Subject: Battery spraying drone for replanting crews

Hello,

We are a forestry contractor. Before we replant a logged slope, the weeds have to be sprayed, and today that is done by people with knapsacks on steep ground full of stumps. We want a battery-powered multirotor spraying drone to take over that work, and we expect to order 30 a year.

It should carry a 20 kg payload, with a tank of at least 16 litres, and weigh no more than 55 kg at take-off. With a full load it must stay up for nine minutes and be able to spray the tank empty in six. The outermost nozzles should be at least 2.2 m apart, but the whole machine must stay under 3 m wide so that it can work between standing trees.

Crews carry it on a truck deck of 1.8 m by 2 m, under a cover 750 mm high. Two people must be able to pack it and set it up without tools. On the ground, everything except its feet should clear the stubble by 75 mm. It will be landed clumsily: allow for 1 m/s with a full tank.

It lives in rain, dust and herbicide, and is rinsed after every day's work. It must be possible to cut the motors' supply from outside, before anyone reaches in.

Three things are fixed on our side. The charging cabinet is for 44.4 V packs, our spray tips sit under 11/16-16 UN caps, and the filling lance is 30 mm in diameter.

This is a working tool in the middle of the market: sound and repairable, not the cheapest and not a showpiece. I understand that you have machining, sheet metal, welding and printing in house, with suppliers for castings, plastics, rubber and electronics, but that you don't work carbon laminate.

Regards,
Operations manager

# The design

## What 20 kg of spray asks of the rotors

I estimate 30 kg with batteries and an empty tank, so 50 kg at take-off. That is 50 × 9.81 / 6 = 82 N per rotor in hover. I size the arms for full thrust on fresh packs, 170 N; near 42 V it falls to about 140 N. At the 55 kg limit this still leaves 6 × 140 / 540 = 1.56 times the weight.

The other cases are 200 N of liquid on the tank's supports and a landing at 1 m/s, which is ½ × 50 × 1² = 25 J.

## Choosing the layout

| Question | Chosen | Alternative | Why it loses |
|---|---|---|---|
| Rotors | Six, 770 mm across, 850 mm from the centre | Four of the same | 4 × 140 = 560 N against 540 N at 55 kg: nothing left for control |
| | | Eight on the same circle | Neighbours are 651 mm apart, so propellers shrink to about 570 mm and ideal hover power rises 17% |
| Nozzles | A boom under the side arms | One under each motor | The outermost are only 1.7 m apart |
| Tank | One, on the centre line | Two, 250 mm to each side | If one empties first, 10 kg × 9.81 × 0.25 m = 25 N m must be trimmed out |
| Transport | Arms fold down | Arms stay spread, blades swung in | With the booms folded it is still 1,816 × about 1,750 mm: 25 mm to spare on each side of the deck is too little for loading by hand |

Neighbouring propellers clear each other by 850 − 770 = 80 mm. The arms fold by 38 degrees, which leaves the pods 25 mm above the floor. At 41 degrees they would touch it, and the aircraft could no longer stand on its skids.

## Direct drive and nine minutes in the air

Each propeller sits directly on a 120 rpm/V outrunner, which gives 0.080 N m per ampere. Hover needs about 2.5 N m; the motor gives 3.6 at 45 A and 5.6 at 70 A. Two 6001 bearings carry the shaft, and 170 N is small beside their static rating of over 2 kN.

Ideal hover power is 692 W per rotor, or 4.2 kW in all. With losses I reckon on 6.2 kW. Two 44.4 V, 16 Ah packs hold 1,421 Wh, and 80% of that lasts 11 minutes. Hover draws 6,200 / 44.4 = 140 A. Each pack has its own 200 A fuse, so one pack can carry the aircraft down if the other drops out.

## An arm that folds but can't fold in flight

The fold pin lies 16 mm under the arm's axis. Thrust presses the socket's shoulders against the fork, so the latch carries only the arm's weight and its jolts on landing.

- **Stop:** 170 N × 612 mm = 104 N m. The shoulders bear about 27 mm above the pin, so they take 3.9 kN, or 11 MPa on average.
- **Tube:** 40 × 1.5 mm in 6061. At the socket's mouth, 170 N × 547 mm / 1,683 mm³ = 55 MPa, against about 240 at yield and 95 in fatigue.
- **Hub:** two 3 mm plates, 50 mm apart, take each fork's moment as a push and a pull of 2.1 kN, through two 5.9 mm spigots a plate: 38 MPa of shear, where 6061 yields at about 140.
- **Friction:** disc springs press two phenolic washers with 4 kN: 2 × 0.3 × 4,040 N × 6.6 mm = 16 N m. The arm weighs on the hinge with about 10.5 N m, so with dry washers it stays where it is put.

## Tank, boom and dose

The tank is a hexagonal funnel, so it drains to one outlet. It holds 4.5 L in the funnel, 12.7 L in the body and 1.3 L under the roof. It lies on rubber sleeves on two crossbars, and its crown stands in a cup under the hub.

Six size 025 tips at 1.2 bar pass 6 × 1.0 × √(1.2/3) = 3.8 L/min. A 5 L/min diaphragm pump covers that, and a flow meter holds the dose. The nozzles are 432 mm apart along each boom, but the inner two are 831 mm apart. Their 110 degree fans meet 0.29 m below the tips, well above the ground in flight.

Each boom half turns 60 degrees aft on a sprung friction bolt and then lies beside a rear arm. A strut holds it 613 mm from the pivot.

## Legs for a clumsy landing

Four 16 × 2 mm legs lean out by 16 degrees to skids 495 mm apart. They are 7075, which yields at nearly twice the stress of 6061. I expect them to spring back from 1 m/s, but that is an estimate.

## Making thirty a year

Thirty aircraft need 180 of each arm part, too few to repay die-casting tools.

| Pieces | Material | Process | What it asks of the shape |
|---|---|---|---|
| Hub plates | 6061-T6 | Laser | Spigot holes drilled and reamed in a jig |
| Pump bracket, battery stops | 5052-H32 | Laser, brake | Constant thickness, real bend radii |
| Forks, sockets, latches, pods, tees, hangers | 6061-T6, 7075-T6 | Milled, some anodised black | Inner corners to suit a cutter |
| Motor bases, bells, shafts, blade posts | 6061-T6, stainless 303, 17-4PH for the posts | Turned | Running seats cut together |
| Arms, legs, skids, boom | 6061-T6, 7075-T6 | Drawn tube, sawn | Holes from jigs |
| Tank | HDPE | Rotomoulded | Round edges, even wall; neck and spout spin-welded |
| Dome | ASA | Vacuum formed | 3 degrees of draft; 3 mm sheet thins to 2 |
| Panels | ASA; rear one 6061-T6 | Laser | Tabs instead of screws |
| Motor guards, strut ends, shroud | PA12 | Powder printed | Free form, no tool |
| Seals, mats | Foam, EPDM | Laser | Flat |
| Power board | FR4 | Etched, varnished | Eight layers of 5 oz copper |

Motor kits, blades, bearings, speed controllers, packs, pump, nozzles, fittings and avionics are bought.

## Wires and hoses through moving joints

Each arm's power pair and signal lead pass over the fold pin and inside the tube. They bow in the hub, because folding draws out 10 to 13 mm. The boom's hose passes under the boom's pivot. Both packs' positive leads run through a loop plug in the rear panel; pulling it cuts the drives with the dome still on.

## Assembly and service

1. Forks, spacers, leg sockets, tank cup and pump bracket go on the lower plate, then board, avionics and panels. The upper plate closes the hub.
2. Pump, tank and crossbars follow. The legs slide up through the crossbars' tees, then come rails and skids.
3. Boom halves and arms are built aside and pinned in.
4. Packs, dome and, last, the loop plug.

With the dome and packs off, an arm comes away with its fold pin, a foam seal and two plugs: one for power, and one for its signal lead at the flight controller. For new packs the dome lifts off after four captive knurled screws.

## Check against the brief

The contactor named below is not yet in the model that follows. The aircraft isn't released without it, nor before its flight fence has a distance.

| Target | Verdict |
|---|---|
| 20 kg payload | Met: 6 × 140 = 840 N lifts 490 N, the arm tubes see 55 MPa of 240, and the liquid puts at most 100 N × 371 mm / 4 / 227 mm³ = 41 MPa of about 500 on the crossbars; with plain water the tank fills first, at about 18.5 kg |
| Tank 16 L | Met: about 18.5 L |
| Take-off 55 kg | 50 kg estimated; to be weighed |
| Nine minutes loaded | 11 minutes calculated; to be tested |
| Empty in six minutes | 18.5 / 3.8 = 4.9 minutes calculated; to be tested |
| Outer nozzles 2.2 m apart | Met: 2.56 m |
| Under 3 m wide | Met: 2.65 m over the nozzle valves |
| Deck 1.8 × 2 m, cover 750 mm | Met: 1.62 × 1.67 m, 675 mm high |
| Packed without tools | Met: latches, booms and blades work by hand, and two people lift 30 / 2 = 15 kg each |
| 75 mm clearance | Met with the arms spread: 85 mm under nozzle tips and outlet elbow. Folded for the truck, the pods hang only 25 mm up: missed if it is packed on stubble. I have to ask whether crews can fold it on clear ground; if not, the legs must grow by 52 mm along their lean, which makes it 725 mm high |
| Landing at 1 m/s | Not shown: on one skid, two legs take the 25 J, and each g of jolt pulls 10.5 N m / 35 mm = 300 N on a latch. Both are to be worked out, then drop-tested; if legs or catch dowels yield, the skids need sprung feet |
| Rain, dust, herbicide, rinsing | Hub gasketed, pump sealed to IP67; to be tested. The buyer must name the herbicides, so that plastics, seals and bare aluminium can be soaked in them |
| Supply cut from outside | Missed: the loop plug works with the dome on, but it is at the hub, inside the ring of propellers, so someone must reach in to pull it, and the pilot must stop the rotors first. It needs a contactor in the packs' positive lead, opened by radio from beyond the propellers and never in flight. It must latch, so that a dead coil can't stop all six rotors; rating, weight and room for it are to be worked out |
| 44.4 V, 11/16-16 UN, 30 mm lance | Met; the neck's bore is 36 mm |
| Mid-market price | Not costed; to be worked out for 30 a year before release |

These weak spots remain, and those with a test stay open until it is passed; because of the first, the aircraft flies only behind its fence:

- With one rotor dead and its opposite throttled back, four give 560 N against 490 N. That is a forced landing. The flight controller must therefore fence the flight off from people. The distance is to be worked out from speed, height and slope, and a tethered test with a full tank and packs near 42 V must prove the descent.
- Aluminium plates and tubes make the aircraft heavier than carbon ones would; the tubes alone add about 1.3 kg.
- With the most side play in the fork, the fold's friction drops to about 13 N m. The arm then needs a coefficient of 0.3 × 10.5 / 13 = 0.24, to be tested with wet washers; if they slip, they need another lining.
- The side arms can fold only after the booms.
- Each controller's current limit can't stop a short in the lead before it, so the power board has an 80 A fuse per arm, which bears the 70 A peaks. The packs' 2 × 16 × 15 = 480 A warm the 10 AWG lead by about 42 K a second from 20 °C, and the fuse opens within 0.5 s. A dead short draws more; that the fuse can break it is to be tested with full packs.
- The blade posts see nearly 200 MPa at the motor's no-load speed on 44.4 V, so they belong on the inspection list. Full packs give 50.4 V and so 200 × (50.4 / 44.4)² = 258 MPa, above the roughly 240 at which annealed 303 yields, so they are made of 17-4PH H1025, which yields at about 1,000.

design.py (build123d, millimetres) builds the pieces and their assembly, and ends with product, the parts list, where each made piece names the folder of its shop programs. Its other words: bodies: what moves as one, the first standing still; joins: how the copies of a body hold; joints: a tree, each at 0 in the pose drawn; stops: copies that meet at the end of a range; springs: their two ends; cables: drawn only; order: each copy with the way it comes from, and how far; show: about six seconds of the product at work; carries: the load of its use; yearly: how many are made in a year; spec: the ratings, loads, sizes and flows of such a product; drives: what moves each axis; tools: tool points with their payload; balances: it walks, flies, swims or balances; tolerances: datums, sizes and fits that matter, by piece. Part 1 of 4:

FILE: design.py
"""Six-rotor forestry sprayer: folding arms, hexagonal funnel tank and a six-nozzle boom."""
from math import atan2, cos, degrees, hypot, pi, radians, sin, sqrt, tan

from build123d import *


SUB = Mode.SUBTRACT
FOOT = (Align.CENTER, Align.CENTER, Align.MIN)
UP, DOWN = (0, 0, 1), (0, 0, -1)
SIDES = (1, -1)
COS30 = cos(radians(30))

# Metric threads: pitch and clearance hole
PITCH = {3: 0.5, 4: 0.7, 5: 0.8, 6: 1, 8: 1.25}
CLEAR = {3: 3.4, 4: 4.5, 5: 5.5, 6: 6.4}
CLINCH_D, CLINCH_BODY_D, CLINCH_SHANK, CLINCH_H = 5.4, 7.9, 0.9, 2  # self-clinching nut M4
TAP_RUNOUT = 3  # pitches of core hole under a blind thread
LEAD_IN = 0.5
DOWEL_GRIP = 0.02  # a dowel's hole is cut with the stock undersize reamer
SLIT = 1.2
PEG_HOLE = 3.1  # for an M3 screw that also clocks a tube
WASHER_T = 1.6  # ISO 7089, M6
BLIND_RIVETS = {4: (8.4, 0.59, 1.7, 5.8, 2.45), 3: (6.3, 0.45, 1.3, 4.3, 2)}  # ISO 15977: head, its rim and crown, the set end, mandrel
PLUG_GRIP = 0.02  # how much a plug's nose is larger than its socket

# Airframe
ARMS = 6
ARM_ANGLES = [360 / ARMS * k for k in range(ARMS)]
MOTOR_R = 850
ARM_Z = 449
PLATE, GAP = 3, 50
FLOOR_Z = ARM_Z - GAP / 2
BELLY_Z = FLOOR_Z - PLATE
DECK_Z = ARM_Z + GAP / 2 + PLATE
HUB_FLAT = 205
ARM_D, ARM_WALL, ARM_L = 40, 1.5, 620

# Arm hinge, measured outward from its stop face and upward from the arm's axis
FOLD_R, FOLD_DROP, FOLD_ANGLE = 238, 16, 38  # folded, the pods clear the floor and the aircraft stands on its skids
FORK_L, FORK_W, FORK_BACK, FORK_R, LUG_R = 64, 50, 12, 6.2, 9
NOTCH_W, NOTCH_Z = 22, -12
FORK_SCREWS = [(x, s * y) for x, y in ((-58, 18), (-35, 21)) for s in SIDES]  # well behind the pin, so that the cheeks can close on the friction washers
FORK_TAP = 8
SPIGOT_D, SPIGOT_H, SPIGOTS = 6, 2.6, [(-46, s * 21) for s in SIDES]  # they take the arm's moment into both plates in shear
FOLD_PIN_D, FOLD_PIN_L, FOLD_PIN_NECK, FOLD_PIN_THREAD = 8, 60, 2.6, 11
PIN_WASHER_D, PIN_WASHER_T = 16, 2  # DIN 1440, on both sides of the disc springs
BUSH_D, BUSH_L = 10, 8
TONGUE_W, KNUCKLE_R, ROOT_R = 32, 8.5, 4.2
FOLD_WASHER_BORE, FOLD_WASHER_T = 8.2, 1
FORK_GAP = TONGUE_W + 2 * FOLD_WASHER_T
# Disc springs: bore, outside, thickness, cone left when set, discs in each of two opposed nests
FOLD_DISCS = (8.2, 16, 0.9, 0.09, 4)  # they close the cheeks on the friction washers, so that a freed arm stays where it is put
HEAD_L, HEAD_LOW, SHOULDER_LOW, LUG_ROOM = 14, -17, -1, 11
SOCKET_L, BARREL_R, KEEL_W, KEEL_Z, HEEL_BACK = 65, 23, 14, -30, 8
CABLE_WAY = (26, 18)  # the arm's plug goes through it
RIVET_X, RIVET_D = 45, 4  # a blind rivet in each side clocks the tube, and so the rotor's axis, and keeps it in
RIVET_GRIP = BARREL_R - ARM_D / 2 + ARM_WALL + 0.1
KEEL_SCREWS, KEEL_SCREW_Z, KEEL_SEAT = (29, 43, 57), -25.5, 5
SLIT_SAW, SLIT_SAW_Z, SLIT_FROM = 40, -35, 34
PLATE_TIP = FOLD_R - HEEL_BACK
LATCH_X, LATCH_Z, LATCH_ANGLE, LATCH_W, LATCH_L, LATCH_PIN_D = -8, 19, 12, 24, 76, 4
CATCH_REACH, CATCH_D, CATCH_PLAY, LATCH_R = 20, 5, 0.2, 2.6  # hook
EYE_X, EYE_L, EYE_W = 54, 26, 12
SPRING_X, SPRING_D, SPRING_WIRE, SPRING_COILS, SPRING_FREE = 7, 6, 0.9, 9, 20  # 19 N shut, which is 4 N at the tail
SPRING_POCKET, SPRING_LOW, SPRING_HIGH = 6.5, 12, 28

# Hub fittings
SPACER_D, SPACER_TAP = 8, 10
SPACER_AT = (140, 32)  # along and across each arm
PANEL_FLAT, PANEL_T, PANEL_W, PANEL_PLAY, TAB_W, TAB_X = 198.5, 3, 170, 0.3, 20, 50
SWITCH_AT, SWITCH_D = (49, -2), 8
AERIAL_UP, AERIAL_D = 9, 6.5
GROMMET_D, GROMMET_BORE = 12, 8
DOME_R, DOME_H, DOME_WALL, DOME_BLEND, DOME_FLAT, DOME_DRAFT = 193, 198, 2, 4, 203, 3
DOME_SHEET = 3  # it thins to the wall as it is drawn
DOME_SCREW_AT, DOME_NOTCH_R, DOME_NOTCH_W = (200, 40), 198, 56
FOAM_T, SEAL_SQUEEZE, SEAL_SLIT, SEAL_HOLE = 6, 0.5, 1, (12, 6)  # the dome's gasket and the seals in the forks' notches
WINDOW_R, WINDOW_L, WINDOW_W, WELL_R = 92, 76, 44, 42  # the way to the arms' plugs and the board's fuses
HATCH_Y, HATCH = -153, (64, 50)  # the way to the flight controller's sockets
LATCH_GAP_R, LATCH_GAP_W, DECK_TIP = 198, 27, 225
MAST_X, MAST_Y, MAST_D, MAST_WALL, MAST_L = 48, 232, 5, 1, 152
MAST_FOOT_D, MAST_FOOT_H, MAST_FOOT_TAP, MAST_SEAT = 12, 26, 7, 14
VENTS, VENT_L, VENT_W = [(s * x, t * y) for x, y in ((84, 122), (104, 86)) for s in SIDES for t in SIDES], 30, 5
MEMBRANE_RIM, MEMBRANE_T = 3, 0.3  # over each vent

# Batteries and avionics
PACK, PACK_VOLTS = (76, 190, 130), 44.4
MAT_T, STRAP_Y, STRAP_W, STRAP_T = 2, 50, 25, 1.5
SHEET, BEND_R = 2, 2
STOP_W, STOP_H, STOP_FOOT, STOP_SCREW, STOP_PAD_H = 50, 36, 24, (14, 15), 28
STOP_Y = PACK[1] / 2 + MAT_T
INLET_X, INLET_Y, INLET, INLET_FLANGE, INLET_SCREW_Y, INLET_POLE = 14, 152, (20, 40), (24, 60, 5), 26, 10
ISOLATOR_AT, ISOLATOR, ISOLATOR_FLANGE, ISOLATOR_SCREW_X, ISOLATOR_POLE = (-8, -4), (48, 22), (72, 26, 6), 30, 12
ISOLATOR_SPAN, ISOLATOR_SEAT = (-17, 6), -8
BOARD_FLAT, BOARD_T, STANDOFF_H, BOARD_SCREW_R = 72, 3.2, 12, 72
BOARD_SCREW_ANGLES = (30, 150, 210, 330)
BOARD_Z = FLOOR_Z + STANDOFF_H
OUTLET, OUTLET_NOSE = (25, 21, 10.5), 12
OUTLET_R, OUTLET_PITCH, OUTLET_PIN_D = 50, 11, 3.8
FUSE_R, FUSE = 36, (16, 12, 7)  # inboard of each arm's outlet
TERMINAL_X, TERMINAL_Y, TERMINAL_W, TERMINAL_H, LUG_T = 10, 62, 16, 9.5, 2
TERMINAL_PINS, TERMINAL_PITCH, TERMINAL_PIN_D = 6, 2.54, 1.6
SHROUD_WALL, SHROUD_H, SHROUD_PLAY, SHROUD_STATIONS = 2, 22, 0.3, (-12, -4, 30)
PUMP_OUTLET, SUPPLY_OUTLETS = (-34, 20), ((-9, -62), (9, -62))
TRAY_Y, TRAY, DAMPER_AT, DAMPER_H = -136, (56, 96), (19, 39), 15
CONTROLLER = (44, 66, 16)
RADIO_R = 168
STUB_AT, STUB_D, STUB_L, SMA = (55, 178), 8, 30, (6.35, 0.706)  # the pilot receiver's two aerials
SENSOR_AT, SENSOR_RISE = (13, 100), 27
PUMP_LEAD_AT = (-52, 168)

# Motor pod, measured outward from the motor's axis and upward from the arm's axis
POD_L, POD_W, POD_TOP, POD_SPLIT, POD_LEDGE, POD_R = 76, 50, 25, 0.5, -12, 23
POD_BOSSES, POD_BOSS_R, POD_BLEND, POD_TAP = (-26, -2, 22), 5.5, 3.2, 10
POD_SCREWS = [(x, s * POD_W / 2) for x in POD_BOSSES for s in SIDES]
GUARD_Y, GUARD_HIGH, GUARD_LOW, GUARD_TAP, GUARD_T = 25.5, 15, -6.5, 6, 3
GUARD_R, GUARD_BAND, GUARD_ARC = 52, (33, 53), 124
MOUNT_PCD, MOUNT_SEAT, MOUNT_BORE, PILOT_H = 44, 20.5, 7.5, 5.6
LEAD_X, LEAD_D, LEAD_ROOM_D = 29.5, 11, 13
ESC_FROM, ESC_TO, ESC_SCREW_X, ESC_SPOT = -70, 0, -5, 6.5
PHASE_PLUG, PHASE_NOSE, PHASE_Z, PHASE_PITCH = (12, 24, 10), 8, -5, 7.5
ARM_HOLE = MOTOR_R + ESC_SCREW_X - FOLD_R - HEAD_L

# Motor, measured upward from its mounting face
MOTOR_D, BASE_FOOT_R, BASE_CONE, BASE_T, BASE_TAP = 100, 36, 7, 9, 9
POST_D, POST_STEP_D, POST_H, POST_LIP_D = 36, 39, 39, 24
BEARING = (12, 28, 8)  # 6001-2RS
BEARING_LOW, BEARING_HIGH = 7, 29
BEARING_SLEEVE_BORE, BEARING_SLEEVE_D, BEARING_SLEEVE_L = BEARING[0] + 0.1, 16, BEARING_HIGH - BEARING_LOW - BEARING[2]
PILOT_D, WAVE_D, WAVE_BORE, WAVE_T, WAVES = BEARING[1] - 0.1, 27.6, 23, 0.3, 3
SHAFT_END = BEARING_LOW + 0.6  # short of the lower bearing's face, so that the end screw clamps inner rings, sleeve and bell against the shaft's head
SHAFT_WASHER = (5.3, 15, 2)  # DIN 7349
STATOR_D, STATOR_H, STATOR_Z, SLOTS, POLES, MOTOR_KV = 83, 18, 15, 36, 42, 120
RING_D, RING_Z, RING_H, AIR_GAP = 95, 13.5, 21, 0.5
BELL_Z, BELL_WEB, BELL_TOP, BELL_BOSS_D, BELL_SEAT, BELL_EDGE, BELL_ROOM_D = 9.6, 40.5, 44, 36, 47, 3, 91
BELL_HUB_D, BELL_NOSE, BELL_NOSE_H = 22, BEARING_HIGH + BEARING[2], 1  # the hub's nose stands on the upper inner ring
BELL_VENTS, BELL_VENT_R, BELL_VENT_L, BELL_VENT_W = 6, 32, 20, 11
DRAIN_R, DRAIN_D, DRAIN_ANGLES = 39, 4, (90, 270)
SHAFT_SEAT_D, SHAFT_HEAD_D, SHAFT_HEAD_H, SHAFT_TAP = 13, 18, 2.5, 12
PROP_PCD = 26

# Propeller
PROP_R, BLADE_R = 385, 31
HUB_W, HUB_T, HUB_BLOCK_D, HUB_GAP, HUB_BLEND = 26, 4, 35, 10, 3.2
BLADE_POST_D, BLADE_POST_HEAD, BLADE_POST_T, BLADE_POST_TAP = 8, 12, 1.5, 10
BLADE_POST_L = HUB_T + HUB_GAP + PLATE - 0.3
BLADE_ROOT_R, FRICTION_T = 12, 0.5
# from the pivot: station, chord, thickness, twist, leading edge ahead, leading edge above
BLADE_ROWS = [(3, 19, 7.4, 0, 9.5, 0), (15, 21, 7.4, 0, 10.5, 0), (30, 33, 7.4, 15, 14, 3.5), (48, 58, 7.4, 26, 21, 7.5), (70, 74, 7, 25, 25, 8.5),
              (100, 76, 6, 20, 26, 8), (140, 70, 5, 15, 24, 6), (185, 61, 4.4, 11.5, 22, 2), (230, 52, 3.8, 9, 20, -2), (275, 43, 3.2, 8, 17, -6), (312, 34, 2.4, 7, 13, -9),
              (338, 23, 1.8, 6.5, 8, -12), (PROP_R - BLADE_R, 7, 1.2, 6.5, -2, -15)]
PROP_POSE = [(93, 280), (155, 335), (25, 205), (86, 274), (155, 352), (23, 198)]
BLADE_LEAD, BLADE_LAG = 115.5, 69
STOW_LEAD, STOW_LAG = 95, 65  # the blades' swing for transport

# Landing gear
TUBE_D, TUBE_WALL, SLIP = 16, 1.5, 0.05
LEG_X, LEG_Y, LEG_LEAN, LEG_L, LEG_WALL = 130, 150, 16, 400, 2  # in 7075 the legs spring back from a loaded landing at 1 m/s
TEE_R, TEE_L, TEE_H, TEE_SEAT, EAR_T, TEE_BLEND = 11, 36, 38, 10, 12, 3.2
EAR_Y, EAR_ROWS = 14, (18, 32)
BOLT_SEAT, BOLT_SPOT = 10, 10  # of an M3 cross bolt's head and nut: from the tube's axis, and across, with room for a nut driver
SLANT_NECK = 15
SKID_L = 564
SKID_RUN = (BELLY_Z - TEE_R) / cos(radians(LEG_LEAN))
LEG_SEAT = SKID_RUN - TEE_SEAT - LEG_L
LEG_NECK, LEG_SOCKET_H, LEG_SOCKET_ROWS, LEG_BOLT_Y, LEG_TAP = 17, 44, (24, 38), 11, 9
RELIEF_D, RELIEF_DEEP = 9, 2.5  # in the leg socket's foot, over the head of a fork's screw
CROSS_RUN, RAIL_RUN = 202, 242  # down the leg from the lower plate
CROSS_L, RAIL_L = 344, 2 * (LEG_Y - TEE_SEAT)
CROSS_Z = BELLY_Z - CROSS_RUN * cos(radians(LEG_LEAN))
CROSS_SEAT = LEG_X + CROSS_RUN * sin(radians(LEG_LEAN)) - CROSS_L / 2
SLEEVE_BORE, SLEEVE_WALL, SLEEVE_L, SLEEVE_GAP = TUBE_D - 0.5, 4, 106, 24
SLEEVE_D = SLEEVE_BORE + 2 * SLEEVE_WALL
LEG_SLEEVE_RUN = 72
HOSE_TEE_D, TIE_X = 14, 9.5
HOSE_TEE_DROP = (SLEEVE_D + HOSE_TEE_D) / 2

# Tank: across-flats half-widths and heights from the floor
TANK_WALL, TANK_EDGE = 3, 12
TANK_ROWS = [(16, 181), (211, 266), (186, 366), (40, 394)]
NECK_D, NECK_AT, NECK_RISE, NECK_L, NECK_THREAD, NECK_PITCH = 56, (0, -187, 329), 41, 148, 24, 4
CAP_D, CAP_H, CAP_TOP, CAP_RIBS, CAP_WINGS = 64, 28, 4, 18, 6
NECK_STUB_D, NECK_STUB, NECK_WAIST_D, NECK_STEP, NECK_BORE, NECK_TOP_BORE, NECK_SPIGOT = 74, 34, 48, 92, 36, 46, 8
SPOUT_D, SPOUT_Z, SPOUT_THREAD, SPOUT_PITCH, SPOUT_BORE, SPOUT_FLANGE = 26, 154, 18, 1.5, 15, (31, 4)
TANK_FLOOR = TANK_ROWS[0][1]
CROWN_D, CROWN_Z = 44, 412
BREATHER_Y, BREATHER_D = 52, 12  # it lets out the air that would be trapped above the filler's mouth
ROOF_SLOPE = degrees(atan2(TANK_ROWS[3][1] - TANK_ROWS[2][1], TANK_ROWS[2][0] - TANK_ROWS[3][0]))
KEEPER_D, KEEPER_H, KEEPER_CUP, KEEPER_DEEP, PAD_T = 56, 25, CROWN_D + 1, 20, 6  # the crown stands 16 deep in the cup and squeezes the pad by a third
SUMP_D, SUMP_H, SUMP_NOSE_D, SUMP_NOSE_H, SUMP_Z, SUMP_ROOM_D, SUMP_SEAT, SUMP_RELIEF = 33, 52, 24, 10, 124, 18, 28, 4
SUMP_MOUTH_D, SUMP_MOUTH_H = SPOUT_D + 0.5, 6  # clears the run-out of the spout's thread
G14, G18 = (13.16, 1.337), (9.73, 0.907)  # ISO 228 ports
ELBOW_DROP, ELBOW_TURN = 28, 190
PUMP_Y, PUMP_Z, PUMP_HANG, PUMP_SCREW = 265, 355, 31, (30, (-42, -8))
BRACKET_W, BRACKET_WEB_Y, BRACKET_FROM, BRACKET_TO, BRACKET_SCREW = 76, 196, 164, 266, (25, 176)
BRACKET_T, BRACKET_R = 3, 3
BRACKET_DROP = BELLY_Z - BRACKET_T - PUMP_Z - PUMP_HANG

# Boom
BOOM_RISE = 1.1
BOOM_PIVOT, BOOM_UP, BOOM_FOLD = 22, 18, 60  # from the side rail. Folded, it lies beside the rear arm and parallel to it
JAW_W, JAW_T, BOOM_TONGUE, BOOM_BORE, RAIL_SCREW_X, RAIL_EAR = 20, 3, 10, 6.1, -15.5, 7
BOOM_WASHER_D, BOOM_WASHER, HORN_L = 18, 1.6, 10
BOOM_DISCS = (6.2, 12.5, 0.7, 0.075, 4)  # 2.6 kN on the washers gives 10 N m against the boom's 3.5 at 1 g, and follows their wear
KNUCKLE_FROM, KNUCKLE_TO, KNUCKLE_D, BOOM_SEAT, BOOM_L = 15, 41, 22, 17, 1052
KNUCKLE_BOLTS = (24, 35)
FERRULE_X, FERRULE_L, FERRULE_D, FERRULE_WALL, FERRULE_RIVET_X, FERRULE_RIVET_D = 476, 105, 18, 0.9, 499, 3
FERRULE_GRIP = (FERRULE_D - TUBE_D) / 2 + TUBE_WALL + 0.2
NOZZLE_FIRST, NOZZLE_PITCH, NOZZLES = 197, 432, 3
NOZZLE_AT = [NOZZLE_FIRST + NOZZLE_PITCH * k for k in range(NOZZLES)]
HANGER_W, HANGER_R, HANGER_DROP, HANGER_EAR, HANGER_EAR_T, HANGER_SCREW_Y, HANGER_BOSS = 16, 10.5, 17, 19, 12, 14.5, 18
PORT_DROP, PORT_SEAT, FITTING_L, VALVE_DROP, NOZZLE_END = 16, 12, 21, 52, 90
VALVE_THREAD, TIP_THREAD = (24, 1.5), (17.5, 1.6)  # the second is 11/16-16 UN, for standard spray tips
STRUT_D, STRUT_WALL, STRUT_L, STRUT_NECK, STRUT_GRIP = 10, 1, 618, 8, 22
STRUT_SPIGOT_D = STRUT_D - 2 * STRUT_WALL - 0.2
STRUT_TOP, STRUT_X, STRUT_LOW, STRUT_EYE_D, EYE_T = 202, 613, 19, 18, 7
COLLAR_D, COLLAR_W, COLLAR_POST_D = 21, 13, 11
STRUT_SLOPE = degrees(atan2(STRUT_TOP - STRUT_LOW, STRUT_X))
STRUT_SEAT = hypot(STRUT_TOP - STRUT_LOW, STRUT_X) - STRUT_L - STRUT_NECK
STRUT_POST_D, STRUT_POST_L, STRUT_POST_HEAD, STRUT_POST_THREAD, TOMMY_D = 9, 16, (12, 10), 11, 4
TOMMY_Z = -STRUT_POST_L - STRUT_POST_HEAD[1] / 2


def turned(x, y, angle):
    """A point of the plane, turned anticlockwise about the origin."""
    a = radians(angle)
    return x * cos(a) - y * sin(a), x * sin(a) + y * cos(a)


def round_arms(x, y, mirrored=False):
    """A place on the first arm, repeated on every arm."""
    return [turned(x, s * y, a) for a in ARM_ANGLES for s in (SIDES if mirrored else (1,))]


def square_on(pcd):
    return [turned(pcd / 2, 0, 45 + 90 * k) for k in range(4)]


def spot(place, *point):
    return tuple((place * Pos(*point)).position)


def way(place, *direction):
    return tuple((place * Pos(*direction)).position - place.position)


def aim(at, along):
    """A place whose z points along a direction."""
    return Plane(origin=at, z_dir=along).location


def leg_place(side, end):
    """At the top of a leg: z runs down the leg, x outward."""
    return Pos(side * LEG_X, end * LEG_Y, BELLY_Z) * Rot(0, 0, 90 - 90 * side) * Rot(0, -LEG_LEAN, 0) * Rot(180, 0, 0)


def boom_place(side):
    """On the side rail's axis: x runs out along the boom."""
    x, _, z = spot(leg_place(side, 1), 0, 0, RAIL_RUN)
    return Pos(x, 0, z) * Rot(0, 0, 90 - 90 * side) * Rot(0, -BOOM_RISE, 0)


STRUT_POST_X = spot(boom_place(1), BOOM_PIVOT, 0, BOOM_UP + STRUT_TOP)[0]
FORK_HOLES = [turned(FOLD_R + x, y, a) for a in ARM_ANGLES for x, y in FORK_SCREWS]
SPIGOT_HOLES = [turned(FOLD_R + x, y, a) for a in ARM_ANGLES for x, y in SPIGOTS]
SPACERS = round_arms(*SPACER_AT, mirrored=True)
DOME_SCREWS = [(s * x, t * y) for x, y in [turned(*DOME_SCREW_AT, ARM_ANGLES[1])] for s in SIDES for t in SIDES]
LEG_BOLTS = [(s * LEG_X, e * LEG_Y + t * LEG_BOLT_Y) for s in SIDES for e in SIDES for t in SIDES]
BOARD_SCREWS = [turned(BOARD_SCREW_R, 0, a) for a in BOARD_SCREW_ANGLES]
DAMPERS = [(s * DAMPER_AT[0], t * DAMPER_AT[1]) for s in SIDES for t in SIDES]
BRACKET_HOLES = [(s * BRACKET_SCREW[0], BRACKET_SCREW[1]) for s in SIDES]
PUMP_HOLES = [(s * PUMP_SCREW[0], y) for s in SIDES for y in PUMP_SCREW[1]]
STOP_HOLES = [(s * STOP_SCREW[0], e * (STOP_Y + STOP_SCREW[1])) for e in SIDES for s in SIDES]
CLINCH_HOLES = DOME_SCREWS + STOP_HOLES
INLET_HOLES = [(s * INLET_X, INLET_Y + e * INLET_SCREW_Y) for s in SIDES for e in SIDES]
MASTS = [(s * MAST_X, MAST_Y) for s in SIDES]
STUBS = [(STUB_AT[0], s * STUB_AT[1]) for s in SIDES]
NECK = Pos(*NECK_AT) * Rot(90 - NECK_RISE, 0, 0)
BREATHER = Pos(0, BREATHER_Y, TANK_ROWS[3][1] - (BREATHER_Y - TANK_ROWS[3][0]) * tan(radians(ROOF_SLOPE))) * Rot(-ROOF_SLOPE, 0, 0)


# Features that many pieces share

def rod(at, along, d, length, mode=Mode.ADD):
    with Locations(aim(at, along)):
        Cylinder(d / 2, length, align=FOOT, mode=mode)


def hole(at, along, d, depth, lead_in=0):
    rod(at, along, d, depth, SUB)
    if lead_in:
        with Locations(aim(at, along)):
            Cone(d / 2 + lead_in, d / 2, lead_in, align=FOOT, mode=SUB)


def tapped(at, along, d, depth):
    """A blind thread at its major diameter, with the core hole under it."""
    hole(at, along, d, depth)
    hole(at, along, d - PITCH[d], depth + TAP_RUNOUT * PITCH[d])


def block(x, y, z, mode=Mode.ADD):
    with Locations((min(x), min(y), min(z))):
        Box(abs(x[1] - x[0]), abs(y[1] - y[0]), abs(z[1] - z[0]), align=Align.MIN, mode=mode)


def revolved(points, mode=Mode.ADD):
    """A profile of (radius, height) turned about z."""
    with BuildSketch(Plane.XZ) as profile:
        Polygon(*points, align=None)
    revolve(profile.sketch, Axis.Z, mode=mode)


def solid_of(profile):
    """A solid turned from the outside profile alone."""
    revolved([(0, profile[0][1]), *profile, (0, profile[-1][1])])


def corners(sketch, *points):
    """The corners of a sketch that lie nearest to some points."""
    return [sketch.vertices().sort_by_distance((*p, 0))[0] for p in points]


def tube(d, wall, length):
    with BuildPart() as part:
        with BuildSketch():
            Circle(d / 2)
            Circle(d / 2 - wall, mode=SUB)
        extrude(amount=length)
    return part.part


def ring(bore, d, thickness):
    return tube(d, (d - bore) / 2, thickness)


def drilled_tube(d, wall, length, holes):
    """Each hole: how far along, its angle from x, its diameter, and whether it goes through both walls."""
    with BuildPart() as part:
        add(tube(d, wall, length))
        for z, angle, size, through in holes:
            hole((*turned(d / 2, 0, angle), z), (*turned(-1, 0, angle), 0), size, d if through else d / 2)
    return part.part


def bolt_way(at, along):
    """For a cross bolt through a fitting and the tube in it, with a seat for its head and one for its nut."""
    for s in SIDES:
        hole(at, s * Vector(along), PEG_HOLE, 2 * BOLT_SEAT)
        hole(Vector(at) + s * BOLT_SEAT * Vector(along), s * Vector(along), BOLT_SPOT, BOLT_SEAT)


def keyed(plane, size, length, mode=Mode.ADD):
    """A plug's nose, or a socket's mouth. The corners on its minus side, -x, are cut off, so that it goes in one way only."""
    grip = PLUG_GRIP if mode == Mode.ADD else 0
    with BuildSketch(plane) as section:
        Rectangle(size[0] + grip, size[1] + grip)
        chamfer(section.vertices().group_by(Axis.X)[0], size[1] / 4)
    extrude(section.sketch, length, dir=plane.z_dir, mode=mode)


def stack_height(discs):
    _, _, thickness, cone, nested = discs
    return 2 * (nested * thickness + cone)


# Hub

def plate_outline(tip, masts=False):
    """The hexagon of both hub plates, with a tongue under each hinge and slots for the side panels."""
    with BuildSketch() as outline:
        RegularPolygon(HUB_FLAT, ARMS, major_radius=False)
        with PolarLocations(0, ARMS):
            with Locations((tip + 20, 0)):
                Rectangle(40, 2 * FORK_W, mode=SUB)
            with Locations((tip - 20, 0)):
                RectangleRounded(40, FORK_W + 2, 3)
        if masts:
            with Locations((0, HUB_FLAT)):
                RectangleRounded(2 * MAST_X + 20, 2 * (MAST_Y + 10 - HUB_FLAT), 10)
        with PolarLocations(PANEL_FLAT + PANEL_T / 2, ARMS, 30):
            with Locations((0, TAB_X), (0, -TAB_X)):
                Rectangle(PANEL_T + 0.2, TAB_W + 0.3, mode=SUB)
        with Locations(*FORK_HOLES, *SPACERS):
            Circle(CLEAR[4] / 2, mode=SUB)
        with Locations(*SPIGOT_HOLES):
            Circle(SPIGOT_D / 2, mode=SUB)
    return outline.sketch


def windows():
    """Through the upper plate and the mat on it."""
    with BuildSketch() as openings:
        with PolarLocations(WINDOW_R, ARMS):
            SlotOverall(WINDOW_L, WINDOW_W)
        Circle(WELL_R)
        with Locations((TERMINAL_X, TERMINAL_Y), (-TERMINAL_X, TERMINAL_Y)):  # for a key on the lugs' screws
            Circle(CLEAR[6] / 2)
    return openings.sketch


def make_lower_plate():
    with BuildPart() as part:
        with BuildSketch():
            add(plate_outline(PLATE_TIP))
            with Locations((STRUT_POST_X, 0), (-STRUT_POST_X, 0)):
                Circle(CLEAR[6] / 2, mode=SUB)
            with Locations(*LEG_BOLTS, (0, 0)):
                Circle(CLEAR[5] / 2, mode=SUB)
            with Locations(*BRACKET_HOLES, *[(x, TRAY_Y + y) for x, y in DAMPERS]):
                Circle(CLEAR[4] / 2, mode=SUB)
            with Locations(*BOARD_SCREWS):
                Circle(CLEAR[3] / 2, mode=SUB)
            with Locations(PUMP_LEAD_AT):
                Circle(GROMMET_D / 2, mode=SUB)
            with Locations(*STUBS):
                Circle(AERIAL_D / 2, mode=SUB)
            with Locations(*VENTS):
                SlotOverall(VENT_L, VENT_W, mode=SUB)
        extrude(amount=PLATE)
    return part.part


def make_upper_plate():
    with BuildPart() as part:
        with BuildSketch():
            add(plate_outline(DECK_TIP, masts=True))
            with PolarLocations(LATCH_GAP_R + 25, ARMS):
                RectangleRounded(50, LATCH_GAP_W, 3, mode=SUB)
            add(windows(), mode=SUB)
            with Locations((0, HATCH_Y)):
                RectangleRounded(*HATCH, 10, mode=SUB)
            with GridLocations(2 * PACK[0] + STRAP_T, 2 * STRAP_Y, 2, 2):
                SlotOverall(STRAP_W + 6, 5, rotation=90, mode=SUB)
            with Locations(*[(s * INLET_X, INLET_Y) for s in SIDES]):
                Rectangle(INLET[0] + 0.6, INLET[1] + 0.6, mode=SUB)
            with Locations(*INLET_HOLES):
                Circle(CLEAR[3] / 2, mode=SUB)
            with Locations(*MASTS):
                Circle(CLEAR[4] / 2, mode=SUB)
            with Locations(*CLINCH_HOLES):
                Circle(CLINCH_D / 2, mode=SUB)
        extrude(amount=PLATE)
    return part.part


def side_panel(*holes):
    """Seen from outside; its tabs stand in both plates."""
    with BuildPart() as part:
        with BuildSketch():
            with Locations((0, -PANEL_PLAY / 2)):
                Rectangle(PANEL_W, GAP - PANEL_PLAY)
            with Locations((TAB_X, 0), (-TAB_X, 0)):
                Rectangle(TAB_W, GAP + 2 * PLATE - 1)
            for at, d in holes:
                with Locations(at):
                    Circle(d / 2, mode=SUB)
        extrude(amount=PANEL_T)
    return part.part


def make_side_panel():
    return side_panel()


def make_front_panel():
    return side_panel((SWITCH_AT, SWITCH_D + 0.2))


def make_aerial_panel():
    return side_panel(((0, AERIAL_UP), AERIAL_D))


def make_rear_panel():
    """In metal, as it takes the pull on the isolator's plug."""
    x, y = ISOLATOR_AT
    with BuildPart() as part:
        add(side_panel(*[((s * MAST_X, AERIAL_UP), GROMMET_D) for s in SIDES], *[((x + s * ISOLATOR_SCREW_X, y), CLEAR[4]) for s in SIDES]))
        with BuildSketch(), Locations(ISOLATOR_AT):
            RectangleRounded(ISOLATOR[0] + 0.6, ISOLATOR[1] + 0.6, 4)
        extrude(amount=PANEL_T, mode=SUB)
    return part.part


def make_notch_seal():
    """Seen along the arm, and drawn as it is cut. It is bedded in silicone, and the notch squeezes its slit shut over the leads."""
    low, high = NOTCH_Z, GAP / 2 + SEAL_SQUEEZE
    with BuildPart() as part:
        with BuildSketch():
            with Locations((0, (low + high) / 2)):
                Rectangle(NOTCH_W + 2 * SEAL_SQUEEZE, high - low)
            with Locations((0, -1)):
                SlotOverall(*SEAL_HOLE, mode=SUB)
            with Locations((0, high / 2)):
                Rectangle(SEAL_SLIT, high, mode=SUB)
        extrude(amount=FOAM_T)
    return part.part


def make_vent_membrane():
    with BuildPart() as part:
        with BuildSketch():
            SlotOverall(VENT_L + 2 * MEMBRANE_RIM, VENT_W + 2 * MEMBRANE_RIM)
        extrude(amount=MEMBRANE_T)
    return part.part


def make_spacer():
    with BuildPart() as part:
        Cylinder(SPACER_D / 2, GAP, align=FOOT)
        chamfer(part.edges().filter_by(GeomType.CIRCLE), LEAD_IN)
        tapped((0, 0, 0), UP, 4, SPACER_TAP)
        tapped((0, 0, GAP), DOWN, 4, SPACER_TAP)
    return part.part


def dome_form(inset, flange):
    """Half the section of the dome's outside, or of its inside, down to a flange of some radius."""
    r, level = DOME_R - inset, DOME_WALL - inset
    centre = DOME_H - DOME_R
    edge = turned(r, 0, DOME_DRAFT)
    root = edge[0] + (centre + edge[1] - level) * tan(radians(DOME_DRAFT))
    with BuildSketch(Plane.XZ) as section:
        with BuildLine():
            RadiusArc((0, centre + r), (edge[0], centre + edge[1]), r)
            Polyline((edge[0], centre + edge[1]), (root, level), (flange, level), (flange, -20), (0, -20), (0, centre + r))
        make_face()
        fillet(corners(section, (root, level)), DOME_BLEND + inset - DOME_WALL / 2)
    return section.sketch


def dome_rim():
    with BuildSketch() as rim:
        RegularPolygon(DOME_FLAT, ARMS, major_radius=False)
        with PolarLocations(DOME_NOTCH_R + 30, ARMS):
            RectangleRounded(60, DOME_NOTCH_W, 5.2, mode=SUB)
    return rim.sketch


def make_dome():
    with BuildPart() as part:
        revolve(dome_form(0, DOME_R + 40), Axis.Z)
        revolve(dome_form(DOME_WALL, DOME_R + 50), Axis.Z, mode=SUB)
        extrude(dome_rim(), DOME_H + 1, mode=Mode.INTERSECT)
        for x, y in DOME_SCREWS:
            hole((x, y, 0), UP, CLEAR[4], DOME_WALL)
    return part.part


def make_dome_gasket():
    """Bonded to the deck. The dome slides down over it and squeezes its upper edge by a third."""
    return ring(2 * (DOME_R - FOAM_T), 2 * DOME_R, FOAM_T)


def make_dome_screw():
    """Its ferrule bears on z = 0; it stays in the dome's rim when it is undone."""
    with BuildPart() as part:
        solid_of([(6, 9), (6.5, 8.5), (6.5, 2), (4, 2), (4, 0), (2, 0), (2, -8)])
        with BuildSketch(Plane.XY.offset(2)):
            with PolarLocations(6.7, 18):
                Circle(0.6)
        extrude(amount=7, mode=SUB)
    return part.part


def bent(points, width, thickness, radius):
    """Sheet bent along a middle line of (y, z), and so wide along x."""
    with BuildSketch(Plane.YZ) as section:
        for side in (Side.LEFT, Side.RIGHT):
            with BuildLine():
                line = FilletPolyline(*points, radius=radius + thickness / 2)
                offset(line, thickness / 2, side=side, closed=True)
            make_face()
    extrude(section.sketch, width / 2, both=True)


def make_battery_stop():
    with BuildPart() as part:
        bent([(STOP_FOOT, SHEET / 2), (SHEET / 2, SHEET / 2), (SHEET / 2, STOP_H)], STOP_W, SHEET, BEND_R)
        for s in SIDES:
            hole((s * STOP_SCREW[0], STOP_SCREW[1], 0), UP, CLEAR[4], SHEET)
    return part.part


def make_stop_pad():
    with BuildPart() as part:
        with BuildSketch():
            RectangleRounded(STOP_W, STOP_PAD_H, 2)
        extrude(amount=MAT_T)
    return part.part


def make_battery_mat():
    with BuildPart() as part:
        with BuildSketch():
            RectangleRounded(2 * PACK[0] - 8, PACK[1] - 8, 8)
            add(windows(), mode=SUB)
        extrude(amount=MAT_T)
    return part.part


def make_avionics_tray():
    with BuildPart() as part:
        with BuildSketch():
            RectangleRounded(*TRAY, 8)
            with Locations(*DAMPERS):
                Circle(CLEAR[4] / 2, mode=SUB)
        extrude(amount=SHEET)
    return part.part


def make_power_board():
    with BuildPart() as part:
        with BuildSketch():
            RegularPolygon(BOARD_FLAT, ARMS, major_radius=False, rotation=30)
            with Locations(*BOARD_SCREWS):
                Circle(1.6, mode=SUB)
            with Locations(*round_arms(OUTLET_R, OUTLET_PITCH / 2, mirrored=True)):
                Circle(OUTLET_PIN_D / 2, mode=SUB)
            with Locations(PUMP_OUTLET), GridLocations(5, 0, 2, 1):
                Circle(1.35, mode=SUB)
            with Locations(*[(s * TERMINAL_X, TERMINAL_Y) for s in SIDES]):
                with GridLocations(TERMINAL_PITCH, TERMINAL_PITCH, TERMINAL_PINS, TERMINAL_PINS):
                    Circle(TERMINAL_PIN_D / 2, mode=SUB)
        extrude(amount=BOARD_T)
    return part.part


def make_terminal_shroud():
    """Stands on the board between the terminals. Its walls part the lugs and keep them from turning."""
    inner, outer = TERMINAL_X - TERMINAL_W / 2 - SHROUD_PLAY, TERMINAL_X + TERMINAL_W / 2 + SHROUD_PLAY
    (front, side, back), floor = SHROUD_STATIONS, TERMINAL_H - SHROUD_PLAY
    with BuildPart() as part:
        block((-outer - SHROUD_WALL, outer + SHROUD_WALL), (side, back), (0, SHROUD_H))
        block((-inner, inner), (front, back), (0, SHROUD_H))
        for s in SIDES:
            block((s * inner, s * outer), (front, back), (0, SHROUD_H), SUB)
            block((s * inner, s * outer), (TERMINAL_W / 2 + SHROUD_PLAY, back), (floor - SHROUD_WALL, floor))
    return part.part


def mast_foot_profile():
    r = MAST_FOOT_D / 2
    return [(r - 2, MAST_FOOT_H), (r - 2, 18), (r, 12), (r, LEAD_IN), (r - LEAD_IN, 0)]


def make_mast_foot():
    with BuildPart() as part:
        solid_of(mast_foot_profile())
        tapped((0, 0, 0), UP, 4, MAST_FOOT_TAP)
        hole((0, 0, MAST_FOOT_H), DOWN, MAST_D + 0.1, MAST_FOOT_H - MAST_SEAT)
    return part.part


def make_mast():
    return tube(MAST_D, MAST_WALL, MAST_L)


# Arm hinge

def make_hinge_fork():
    """Its cheeks keep the latch's pin in, and the side panels its own catch dowel."""
    with BuildPart() as part:
        with BuildSketch(Plane.XZ) as cheek:
            with Locations((-FORK_L / 2, 0)):
                Rectangle(FORK_L, GAP)
            with Locations((0, -FOLD_DROP)):
                Circle(LUG_R)
            fillet(corners(cheek, (0, LUG_R - FOLD_DROP)), FORK_R)
        extrude(amount=FORK_W / 2, both=True)
        with BuildSketch():
            with Locations((FORK_BACK - FORK_L + 40, 0)):
                RectangleRounded(80, FORK_GAP, FORK_R)
        extrude(amount=GAP / 2, both=True, mode=SUB)
        block((-FORK_L, 0), (-NOTCH_W / 2, NOTCH_W / 2), (NOTCH_Z, GAP / 2), SUB)  # cable way
        hole((0, FORK_W / 2, -FOLD_DROP), (0, -1, 0), FOLD_PIN_D, FORK_W, LEAD_IN)
        hole((LATCH_X - CATCH_REACH, FORK_W / 2, LATCH_Z), (0, -1, 0), CATCH_D - DOWEL_GRIP, FORK_W, LEAD_IN)
        for x, y in SPIGOTS:
            for s in SIDES:
                rod((x, y, s * GAP / 2), (0, 0, s), SPIGOT_D - 0.1, SPIGOT_H)
        for x, y in FORK_SCREWS:
            tapped((x, y, GAP / 2), DOWN, 4, FORK_TAP)
            tapped((x, y, -GAP / 2), UP, 4, FORK_TAP)
    return part.part


def make_arm_socket():
    """Folded, its heel lies flat against the edge of the lower plate."""
    chin, heel = [(x, z - FOLD_DROP) for x, z in (turned(-KNUCKLE_R, 0, 45), turned(-HEEL_BACK, -KNUCKLE_R, FOLD_ANGLE))]
    sole, ear = (heel[0] + (heel[1] - KEEL_Z) * tan(radians(FOLD_ANGLE)), KEEL_Z), BARREL_R - LATCH_Z
    with BuildPart() as part:
        with BuildSketch(Plane.XZ) as tongue:
            Polygon((0, -FOLD_DROP), chin, heel, sole, (HEAD_L, KEEL_Z), (HEAD_L, BARREL_R), (LATCH_X, BARREL_R), (LATCH_X, LATCH_Z - ear), (0, LATCH_Z - ear), align=None)
            with Locations((0, -FOLD_DROP)):
                Circle(KNUCKLE_R)
            with Locations((LATCH_X, LATCH_Z)):
                Circle(ear)
            fillet(corners(tongue, (0, KNUCKLE_R - FOLD_DROP), (0, LATCH_Z - ear)), ROOT_R)
        extrude(amount=TONGUE_W / 2, both=True)
        with BuildSketch(Plane.YZ) as shoulders:  # these bear on the fork under thrust
            with Locations((0, (BARREL_R + HEAD_LOW) / 2)):
                Rectangle(FORK_W, BARREL_R - HEAD_LOW)
            fillet(shoulders.vertices().group_by(Axis.Y)[-1], FORK_W / 2 - TONGUE_W / 2)
        extrude(amount=HEAD_L)
        for s in SIDES:  # room for the fork's lugs
            with BuildSketch(Plane.XZ.offset(s * TONGUE_W / 2)):
                with Locations((0, SHOULDER_LOW - HEAD_L)):
                    RectangleRounded(2 * LUG_ROOM, 2 * HEAD_L, ROOT_R)
            extrude(amount=s * FORK_W / 2, mode=SUB)
        with BuildSketch(Plane.YZ.offset(HEAD_L)) as barrel:
            Circle(BARREL_R)
            with Locations((0, KEEL_Z / 2)):
                Rectangle(KEEL_W, -KEEL_Z)
            fillet(corners(barrel, *[(s * KEEL_W / 2, 1 - BARREL_R) for s in SIDES]), FORK_R)
        extrude(amount=SOCKET_L - HEAD_L)
        hole((SOCKET_L, 0, 0), (-1, 0, 0), ARM_D + SLIP, SOCKET_L - HEAD_L, LEAD_IN)
        with BuildSketch(Plane.YZ):
            SlotOverall(*CABLE_WAY)
        extrude(amount=HEAD_L, both=True, mode=SUB)
        block((LATCH_X - 5, 0), (-LATCH_W / 2 - 0.2, LATCH_W / 2 + 0.2), (0, BARREL_R), SUB)
        hole((RIVET_X, BARREL_R, 0), (0, -1, 0), RIVET_D + 0.1, 2 * BARREL_R)
        hole((0, TONGUE_W / 2, -FOLD_DROP), (0, -1, 0), BUSH_D, TONGUE_W, LEAD_IN)
        hole((LATCH_X, TONGUE_W / 2, LATCH_Z), (0, -1, 0), LATCH_PIN_D - DOWEL_GRIP, TONGUE_W)
        hole((SPRING_X, 0, BARREL_R), DOWN, SPRING_POCKET, BARREL_R - SPRING_LOW)
        with BuildSketch(Plane.XZ):
            with Locations((SLIT_FROM + 30, SLIT_SAW_Z)):
                SlotCenterToCenter(60, SLIT_SAW)
        extrude(amount=SLIT / 2, both=True, mode=SUB)
        for x in KEEL_SCREWS:
            hole((x, KEEL_SEAT, KEEL_SCREW_Z), (0, 1, 0), 6, 12)
            hole((x, 0, KEEL_SCREW_Z), (0, 1, 0), CLEAR[3], KEEL_SEAT)
            hole((x, 0, KEEL_SCREW_Z), (0, -1, 0), 3, 14)
    return part.part


def make_latch():
    """About its pin, shut. Pressed, its tail lies flat on the socket."""
    flat, hook, throat = BARREL_R - LATCH_Z, -CATCH_REACH - CATCH_D / 2 - CATCH_PLAY, CATCH_D / 2
    tail = [turned(x, z, LATCH_ANGLE) for x, z in ((LATCH_L, flat + 3.5), (LATCH_L, flat), (4.4, flat))]
    with BuildPart() as part:
        with BuildSketch(Plane.XZ) as side:
            Polygon((hook - 6.5, 3.5), (hook - 6.5, 6.5), (0, 8.5), *tail, (-LATCH_X - 0.2, -4), (-LATCH_X - 0.2, -5.5), (-4, -5.5),
                    (-13, throat), (hook, throat), (hook, -1.5), (hook - 1.5, -1.5), align=None)
            fillet(corners(side, tail[-1], (hook, throat), (-13, throat)), LATCH_R)
        extrude(amount=LATCH_W / 2, both=True)
        with BuildSketch(Plane.XY.offset(-10)):
            SlotOverall(2 * tail[0][0], LATCH_W)
            with Locations((EYE_X, 0)):
                SlotOverall(EYE_L, EYE_W, mode=SUB)
        extrude(amount=50, mode=Mode.INTERSECT)
        hole((0, LATCH_W / 2, 0), (0, -1, 0), LATCH_PIN_D + SLIP, LATCH_W)
        hole((SPRING_X - LATCH_X, 0, SPRING_HIGH - LATCH_Z), DOWN, SPRING_POCKET, 6)
    return part.part


def make_latch_spring():
    return tube(SPRING_D, SPRING_WIRE, SPRING_HIGH - SPRING_LOW)


def make_fold_pin():
    """ISO 7379. The head bears on z = 0. The shoulder ends inside the far cheek, so that the nut is wholly on the thread and sets the disc springs."""
    r, neck, end = FOLD_PIN_D / 2 - 0.01, -FOLD_PIN_L - FOLD_PIN_NECK, -FOLD_PIN_L - FOLD_PIN_THREAD
    with BuildPart() as part:
        solid_of([(6, 5.5), (6.5, 5), (6.5, 0), (r, 0), (r, 0.25 - FOLD_PIN_L), (r - 0.25, -FOLD_PIN_L), (2.3, -FOLD_PIN_L), (2.3, neck), (3, neck), (3, end + 0.6), (2.4, end)])
        with BuildSketch(Plane.XY.offset(5.5)):
            RegularPolygon(2, 6, major_radius=False)
        extrude(amount=-3.3, mode=SUB)
    return part.part


ARM_HOLES = [(RIVET_X - HEAD_L, 90, RIVET_D + 0.1, False), (RIVET_X - HEAD_L, 270, RIVET_D + 0.1, False), (ARM_HOLE, 0, PEG_HOLE, False)]


def make_arm_tube():
    return drilled_tube(ARM_D, ARM_WALL, ARM_L, ARM_HOLES)


# Motor pod

def pod_plan():
    with BuildSketch() as plan:
        Rectangle(POD_L, POD_W)
        with Locations(*POD_SCREWS):
            Circle(POD_BOSS_R)
        with Locations(((POD_BOSSES[-1] + POD_L / 2) / 2, 0)):
            Rectangle(POD_L / 2 - POD_BOSSES[-1], POD_W + 2 * POD_BOSS_R)
        roots = [(x + t * POD_BOSS_R, y) for x, y in POD_SCREWS for t in SIDES if x + t * POD_BOSS_R < POD_BOSSES[-1]]
        fillet(corners(plan, *roots), POD_BLEND)
    return plan.sketch


def make_pod_saddle():
    with BuildPart() as part:
        extrude(Plane.XY.offset(POD_SPLIT) * pod_plan(), POD_TOP - POD_SPLIT)
        rod((0, 0, POD_TOP), UP, PILOT_D, PILOT_H)  # the motor's pilot; it backs the lower bearing's wave washer
        hole((0, 0, POD_TOP + BEARING_LOW), DOWN, POST_LIP_D, BEARING_LOW)
        hole((-POD_L / 2, 0, 0), (1, 0, 0), ARM_D, POD_L)
        hole((LEAD_X, 0, 0), UP, LEAD_ROOM_D, POD_TOP)
        for x, y in square_on(MOUNT_PCD):
            hole((x, y, 0), UP, CLEAR[4], POD_TOP)
            hole((x, y, 0), UP, MOUNT_BORE, MOUNT_SEAT)
        for x, y in POD_SCREWS:
            tapped((x, y, POD_SPLIT), UP, 3, POD_TAP)
        for s in SIDES:
            tapped((POD_L / 2, s * GUARD_Y, GUARD_HIGH), (-1, 0, 0), 3, GUARD_TAP)
    return part.part


def make_pod_cap():
    with BuildPart() as part:
        with BuildSketch(Plane.YZ) as section:
            Circle(POD_R)
            with Locations((0, POD_LEDGE + 20)):
                Rectangle(2 * POD_L, 40)
            fillet(corners(section, *[(s * POD_R, POD_LEDGE) for s in SIDES]), POD_BLEND)
        extrude(amount=POD_L / 2, both=True)
        extrude(Plane.XY.offset(-POD_SPLIT) * pod_plan(), -POD_R, mode=Mode.INTERSECT)
        hole((-POD_L / 2, 0, 0), (1, 0, 0), ARM_D, POD_L)
        hole((ESC_SCREW_X, 0, 0), DOWN, PEG_HOLE, POD_R)
        hole((ESC_SCREW_X, 0, LEAD_IN - POD_R), DOWN, ESC_SPOT, 1)
        for x, y in POD_SCREWS:
            hole((x, y, 0), DOWN, CLEAR[3], -POD_LEDGE)
        for s in SIDES:
            tapped((POD_L / 2, s * GUARD_Y, GUARD_LOW), (-1, 0, 0), 3, GUARD_TAP)
    return part.part

def make_motor_guard():
    """Closes the pod's end, and carries a bumper round the outer side of the bell."""
    x, half, (low, high) = POD_L / 2, POD_W / 2 + POD_BOSS_R, GUARD_BAND
    with BuildPart() as part:
        with BuildSketch(Plane.YZ.offset(x)):
            Circle(POD_R)
            with Locations((0, (low + POD_LEDGE) / 2)):
                Rectangle(2 * half, low - POD_LEDGE)
        extrude(amount=GUARD_T)
        for y, width, reach in ((0, 20, GUARD_R + 4), (19, 3, GUARD_R - 1), (-19, 3, GUARD_R - 1)):  # nose and ribs
            foot = -sqrt(POD_R ** 2 - (abs(y) + width / 2) ** 2)
            with BuildSketch(Plane.XZ.offset(y)) as rib:
                Polygon((x, foot), (x + GUARD_T + 1, foot), (reach - 4, 8), (reach - 2, low), (x, low), align=None)
                fillet(corners(rib, (reach - 4, 8)), 30)
            extrude(amount=width / 2, both=True)
        with BuildSketch(Plane.XZ):
            Polygon((GUARD_R, low), (GUARD_R, high), (GUARD_R + 2.5, high), (GUARD_R + 2.5, low - 3), (x + 2, POD_TOP - 2), (x + 2, POD_TOP + 1), align=None)
        revolve(axis=Axis.Z, revolution_arc=GUARD_ARC / 2)
        mirror(about=Plane.XZ)
        with BuildSketch(Plane.XY.offset(low - 3)):
            with Locations((GUARD_R + 2, 0)):
                RectangleRounded(8, 26, 2)
        extrude(amount=high - low + 1)
        revolved([(0, POD_TOP - 1.5), (BASE_FOOT_R, POD_TOP - 1.5), (GUARD_R + 0.2, low - 1), (GUARD_R + 0.2, high + 1), (0, high + 1)], SUB)
        block((0, x), (-half - 0.5, half + 0.5), (-POD_R, POD_TOP + 0.5), SUB)
        with BuildSketch(Plane.XZ):
            Polygon((x, -14), (x + GUARD_T, -14), (GUARD_R - 3, 8), (GUARD_R - 2, 22), (x, 22), align=None)
        extrude(amount=7, both=True, mode=SUB)
        for s in SIDES:
            for z in (GUARD_HIGH, GUARD_LOW):
                hole((x, s * GUARD_Y, z), (1, 0, 0), CLEAR[3], GUARD_T)
    return part.part


# Motor

def base_profile():
    """The upper bearing is pressed against the lip, which takes the thrust; the lower one slides."""
    r, post, step, lip = MOTOR_D / 2 - 0.5, POST_D / 2 - 0.02, POST_STEP_D / 2, BEARING_HIGH + BEARING[2]
    seat, slip = BEARING[1] / 2 - 0.01, BEARING[1] / 2 + 0.01
    return [(slip + LEAD_IN, 0), (BASE_FOOT_R, 0), (r, BASE_CONE), (r, BASE_T), (step, BASE_T), (step, STATOR_Z), (post, STATOR_Z), (post, POST_H - LEAD_IN),
            (post - LEAD_IN, POST_H), (POST_LIP_D / 2, POST_H), (POST_LIP_D / 2, lip), (seat, lip), (seat, BEARING_HIGH - LEAD_IN), (slip, BEARING_HIGH - 2 * LEAD_IN), (slip, LEAD_IN)]


def make_motor_base():
    with BuildPart() as part:
        revolved(base_profile())
        for x, y in square_on(MOUNT_PCD):
            hole((x, y, 0), UP, 4, BASE_TAP)
        hole((LEAD_X, 0, 0), UP, LEAD_D, BASE_T)
        for a in DRAIN_ANGLES:
            hole((*turned(DRAIN_R, 0, a), 0), UP, DRAIN_D, BASE_T)
    return part.part


def make_bearing_sleeve():
    """Between the inner rings."""
    return ring(BEARING_SLEEVE_BORE, BEARING_SLEEVE_D, BEARING_SLEEVE_L)


def make_wave_washer():
    """At its working height, where it preloads the bearings with 40 N."""
    rise, angles = (BEARING_LOW - PILOT_H - WAVE_T) / 2, range(0, 360, 10)
    rims = [Edge.make_spline([(*turned(d / 2, 0, a), rise * (1 + cos(radians(WAVES * a)))) for a in angles], periodic=True) for d in (WAVE_BORE, WAVE_D)]
    with BuildPart() as part:
        extrude(Face.make_surface_from_curves(*rims), amount=WAVE_T, dir=UP)
    return part.part


def bell_profile():
    r, seat, bore, nose, hub = MOTOR_D / 2, RING_D / 2 + 0.025, SHAFT_SEAT_D / 2, BEARING_SLEEVE_D / 2, BELL_HUB_D / 2
    return [(seat + LEAD_IN, BELL_Z), (r, BELL_Z), (r, BELL_TOP - BELL_EDGE), (r - BELL_EDGE, BELL_TOP), (BELL_BOSS_D / 2, BELL_TOP), (BELL_BOSS_D / 2, BELL_SEAT),
            (bore + LEAD_IN, BELL_SEAT), (bore, BELL_SEAT - LEAD_IN), (bore, BELL_NOSE), (nose, BELL_NOSE), (nose, BELL_NOSE + BELL_NOSE_H), (hub, BELL_NOSE + BELL_NOSE_H),
            (hub, BELL_WEB), (BELL_ROOM_D / 2, BELL_WEB), (BELL_ROOM_D / 2, RING_Z + RING_H), (seat, RING_Z + RING_H), (seat, BELL_Z + LEAD_IN)]


def make_motor_bell():
    """With its magnet ring and shaft it is balanced to G2.5 by dabs of putty, which are left undrawn"""
    with BuildPart() as part:
        revolved(bell_profile())
        with BuildSketch(Plane.XY.offset(BELL_WEB)):
            with PolarLocations(BELL_VENT_R, BELL_VENTS):
                SlotOverall(BELL_VENT_L, BELL_VENT_W)
        extrude(amount=BELL_TOP - BELL_WEB, mode=SUB)
        for x, y in square_on(PROP_PCD):
            hole((x, y, BELL_WEB), UP, 3, BELL_SEAT - BELL_WEB)
    return part.part


def shaft_profile():
    journal, seat, head, step, top = BEARING[0] / 2 - 0.005, SHAFT_SEAT_D / 2 + 0.025, SHAFT_HEAD_D / 2 - 0.02, BELL_NOSE + LEAD_IN, BELL_SEAT + SHAFT_HEAD_H
    return [(journal - LEAD_IN, SHAFT_END), (journal, SHAFT_END + LEAD_IN), (journal, step), (seat, step + 2 * LEAD_IN),
            (seat, BELL_SEAT), (head, BELL_SEAT), (head, top - LEAD_IN), (head - LEAD_IN, top)]


def make_motor_shaft():
    """Pressed into the bell from above; its head is the propeller's pilot. It slips through the bearings by hand."""
    with BuildPart() as part:
        solid_of(shaft_profile())
        tapped((0, 0, SHAFT_END), UP, 5, SHAFT_TAP)
    return part.part


def make_stator():
    """Laminations on a spider, with a coil on each tooth."""
    r = STATOR_D / 2
    with BuildPart() as part:
        with BuildSketch(Plane.XY.offset(STATOR_Z)):
            Circle(r)
            Circle(POST_D / 2, mode=SUB)
            with PolarLocations(r, SLOTS, 180 / SLOTS):
                Rectangle(5, 1.6, mode=SUB)
        extrude(amount=STATOR_H)
        with BuildSketch(Plane.XY.offset(STATOR_Z - 3)):
            with PolarLocations(r - 7, SLOTS):
                Rectangle(8, 4.6)
        extrude(amount=STATOR_H + 6)
    return part.part


def make_magnet_ring():
    r = STATOR_D / 2 + AIR_GAP
    with BuildPart() as part:
        with BuildSketch(Plane.XY.offset(RING_Z)):
            Circle(RING_D / 2)
            Circle(r, mode=SUB)
            with PolarLocations(r, POLES):
                Rectangle(6, 1.2, mode=SUB)
        extrude(amount=RING_H)
    return part.part


def make_lead_bush():
    """Lines the phase leads' way through motor base and saddle; its slit skirt snaps in under the base."""
    r = LEAD_D / 2 - 0.02
    with BuildPart() as part:
        revolved([(r - 0.6, BASE_T + 0.8), (r + 1, BASE_T + 0.8), (r + 1, BASE_T), (r, BASE_T), (r, 0), (r + 0.4, 0), (r - 0.1, -3), (r - 0.1, -6), (r - 0.6, -6)])
        with BuildSketch(Plane.XY.offset(-6)):
            with PolarLocations(r, 4):
                Rectangle(4, 1.2)
        extrude(amount=6 + BASE_T - 1.5, mode=SUB)
    return part.part


def make_bearing_inner():
    return ring(BEARING[0], 17.1, BEARING[2])


def make_bearing_outer():
    return ring(17.7, BEARING[1], BEARING[2])


PHASE_MOUTH = Plane((ESC_TO - PHASE_NOSE, 0, PHASE_Z), (0, 1, 0), (1, 0, 0)), (PHASE_PLUG[1] - 2, PHASE_PLUG[2] - 2), PHASE_NOSE


def make_speed_controller():
    """Its round back is drawn down on heat paste against the tube's wall, which cools it."""
    r = ARM_D / 2 - ARM_WALL
    with BuildPart() as part:
        rod((ESC_FROM, 0, -0.3), (1, 0, 0), 2 * r - 0.6, ESC_TO - ESC_FROM)
        block((ESC_FROM, ESC_TO), (-r, r), (-6, r), SUB)
        block((ESC_FROM, ESC_TO), (-13, 13), (-6, 9))
        hole((ESC_SCREW_X, 0, -r), UP, 3, 7)
        keyed(*PHASE_MOUTH, SUB)
    return part.part


def make_phase_plug():
    length, width, high = PHASE_PLUG
    with BuildPart() as part:
        keyed(*PHASE_MOUTH)
        block((ESC_TO, ESC_TO + length), (-width / 2, width / 2), (PHASE_Z - high / 2, PHASE_Z + high / 2))
    return part.part


# Propeller

def hub_plan():
    with BuildSketch() as plan:
        SlotCenterToCenter(2 * BLADE_R, HUB_W)
        Circle(HUB_BLOCK_D / 2)
        fillet(corners(plan, *[(s * HUB_W / 2, t * HUB_W / 2) for s in SIDES for t in SIDES]), HUB_BLEND)
    return plan.sketch


def make_propeller_hub():
    with BuildPart() as part:
        extrude(hub_plan(), HUB_T)
        Cylinder(HUB_BLOCK_D / 2, HUB_T + HUB_GAP, align=FOOT)
        hole((0, 0, 0), UP, SHAFT_HEAD_D, HUB_T + HUB_GAP)
        for x, y in square_on(PROP_PCD):
            hole((x, y, 0), UP, CLEAR[3], HUB_T + HUB_GAP)
        for s in SIDES:
            hole((s * BLADE_R, 0, 0), UP, BLADE_POST_D, HUB_T)
    return part.part
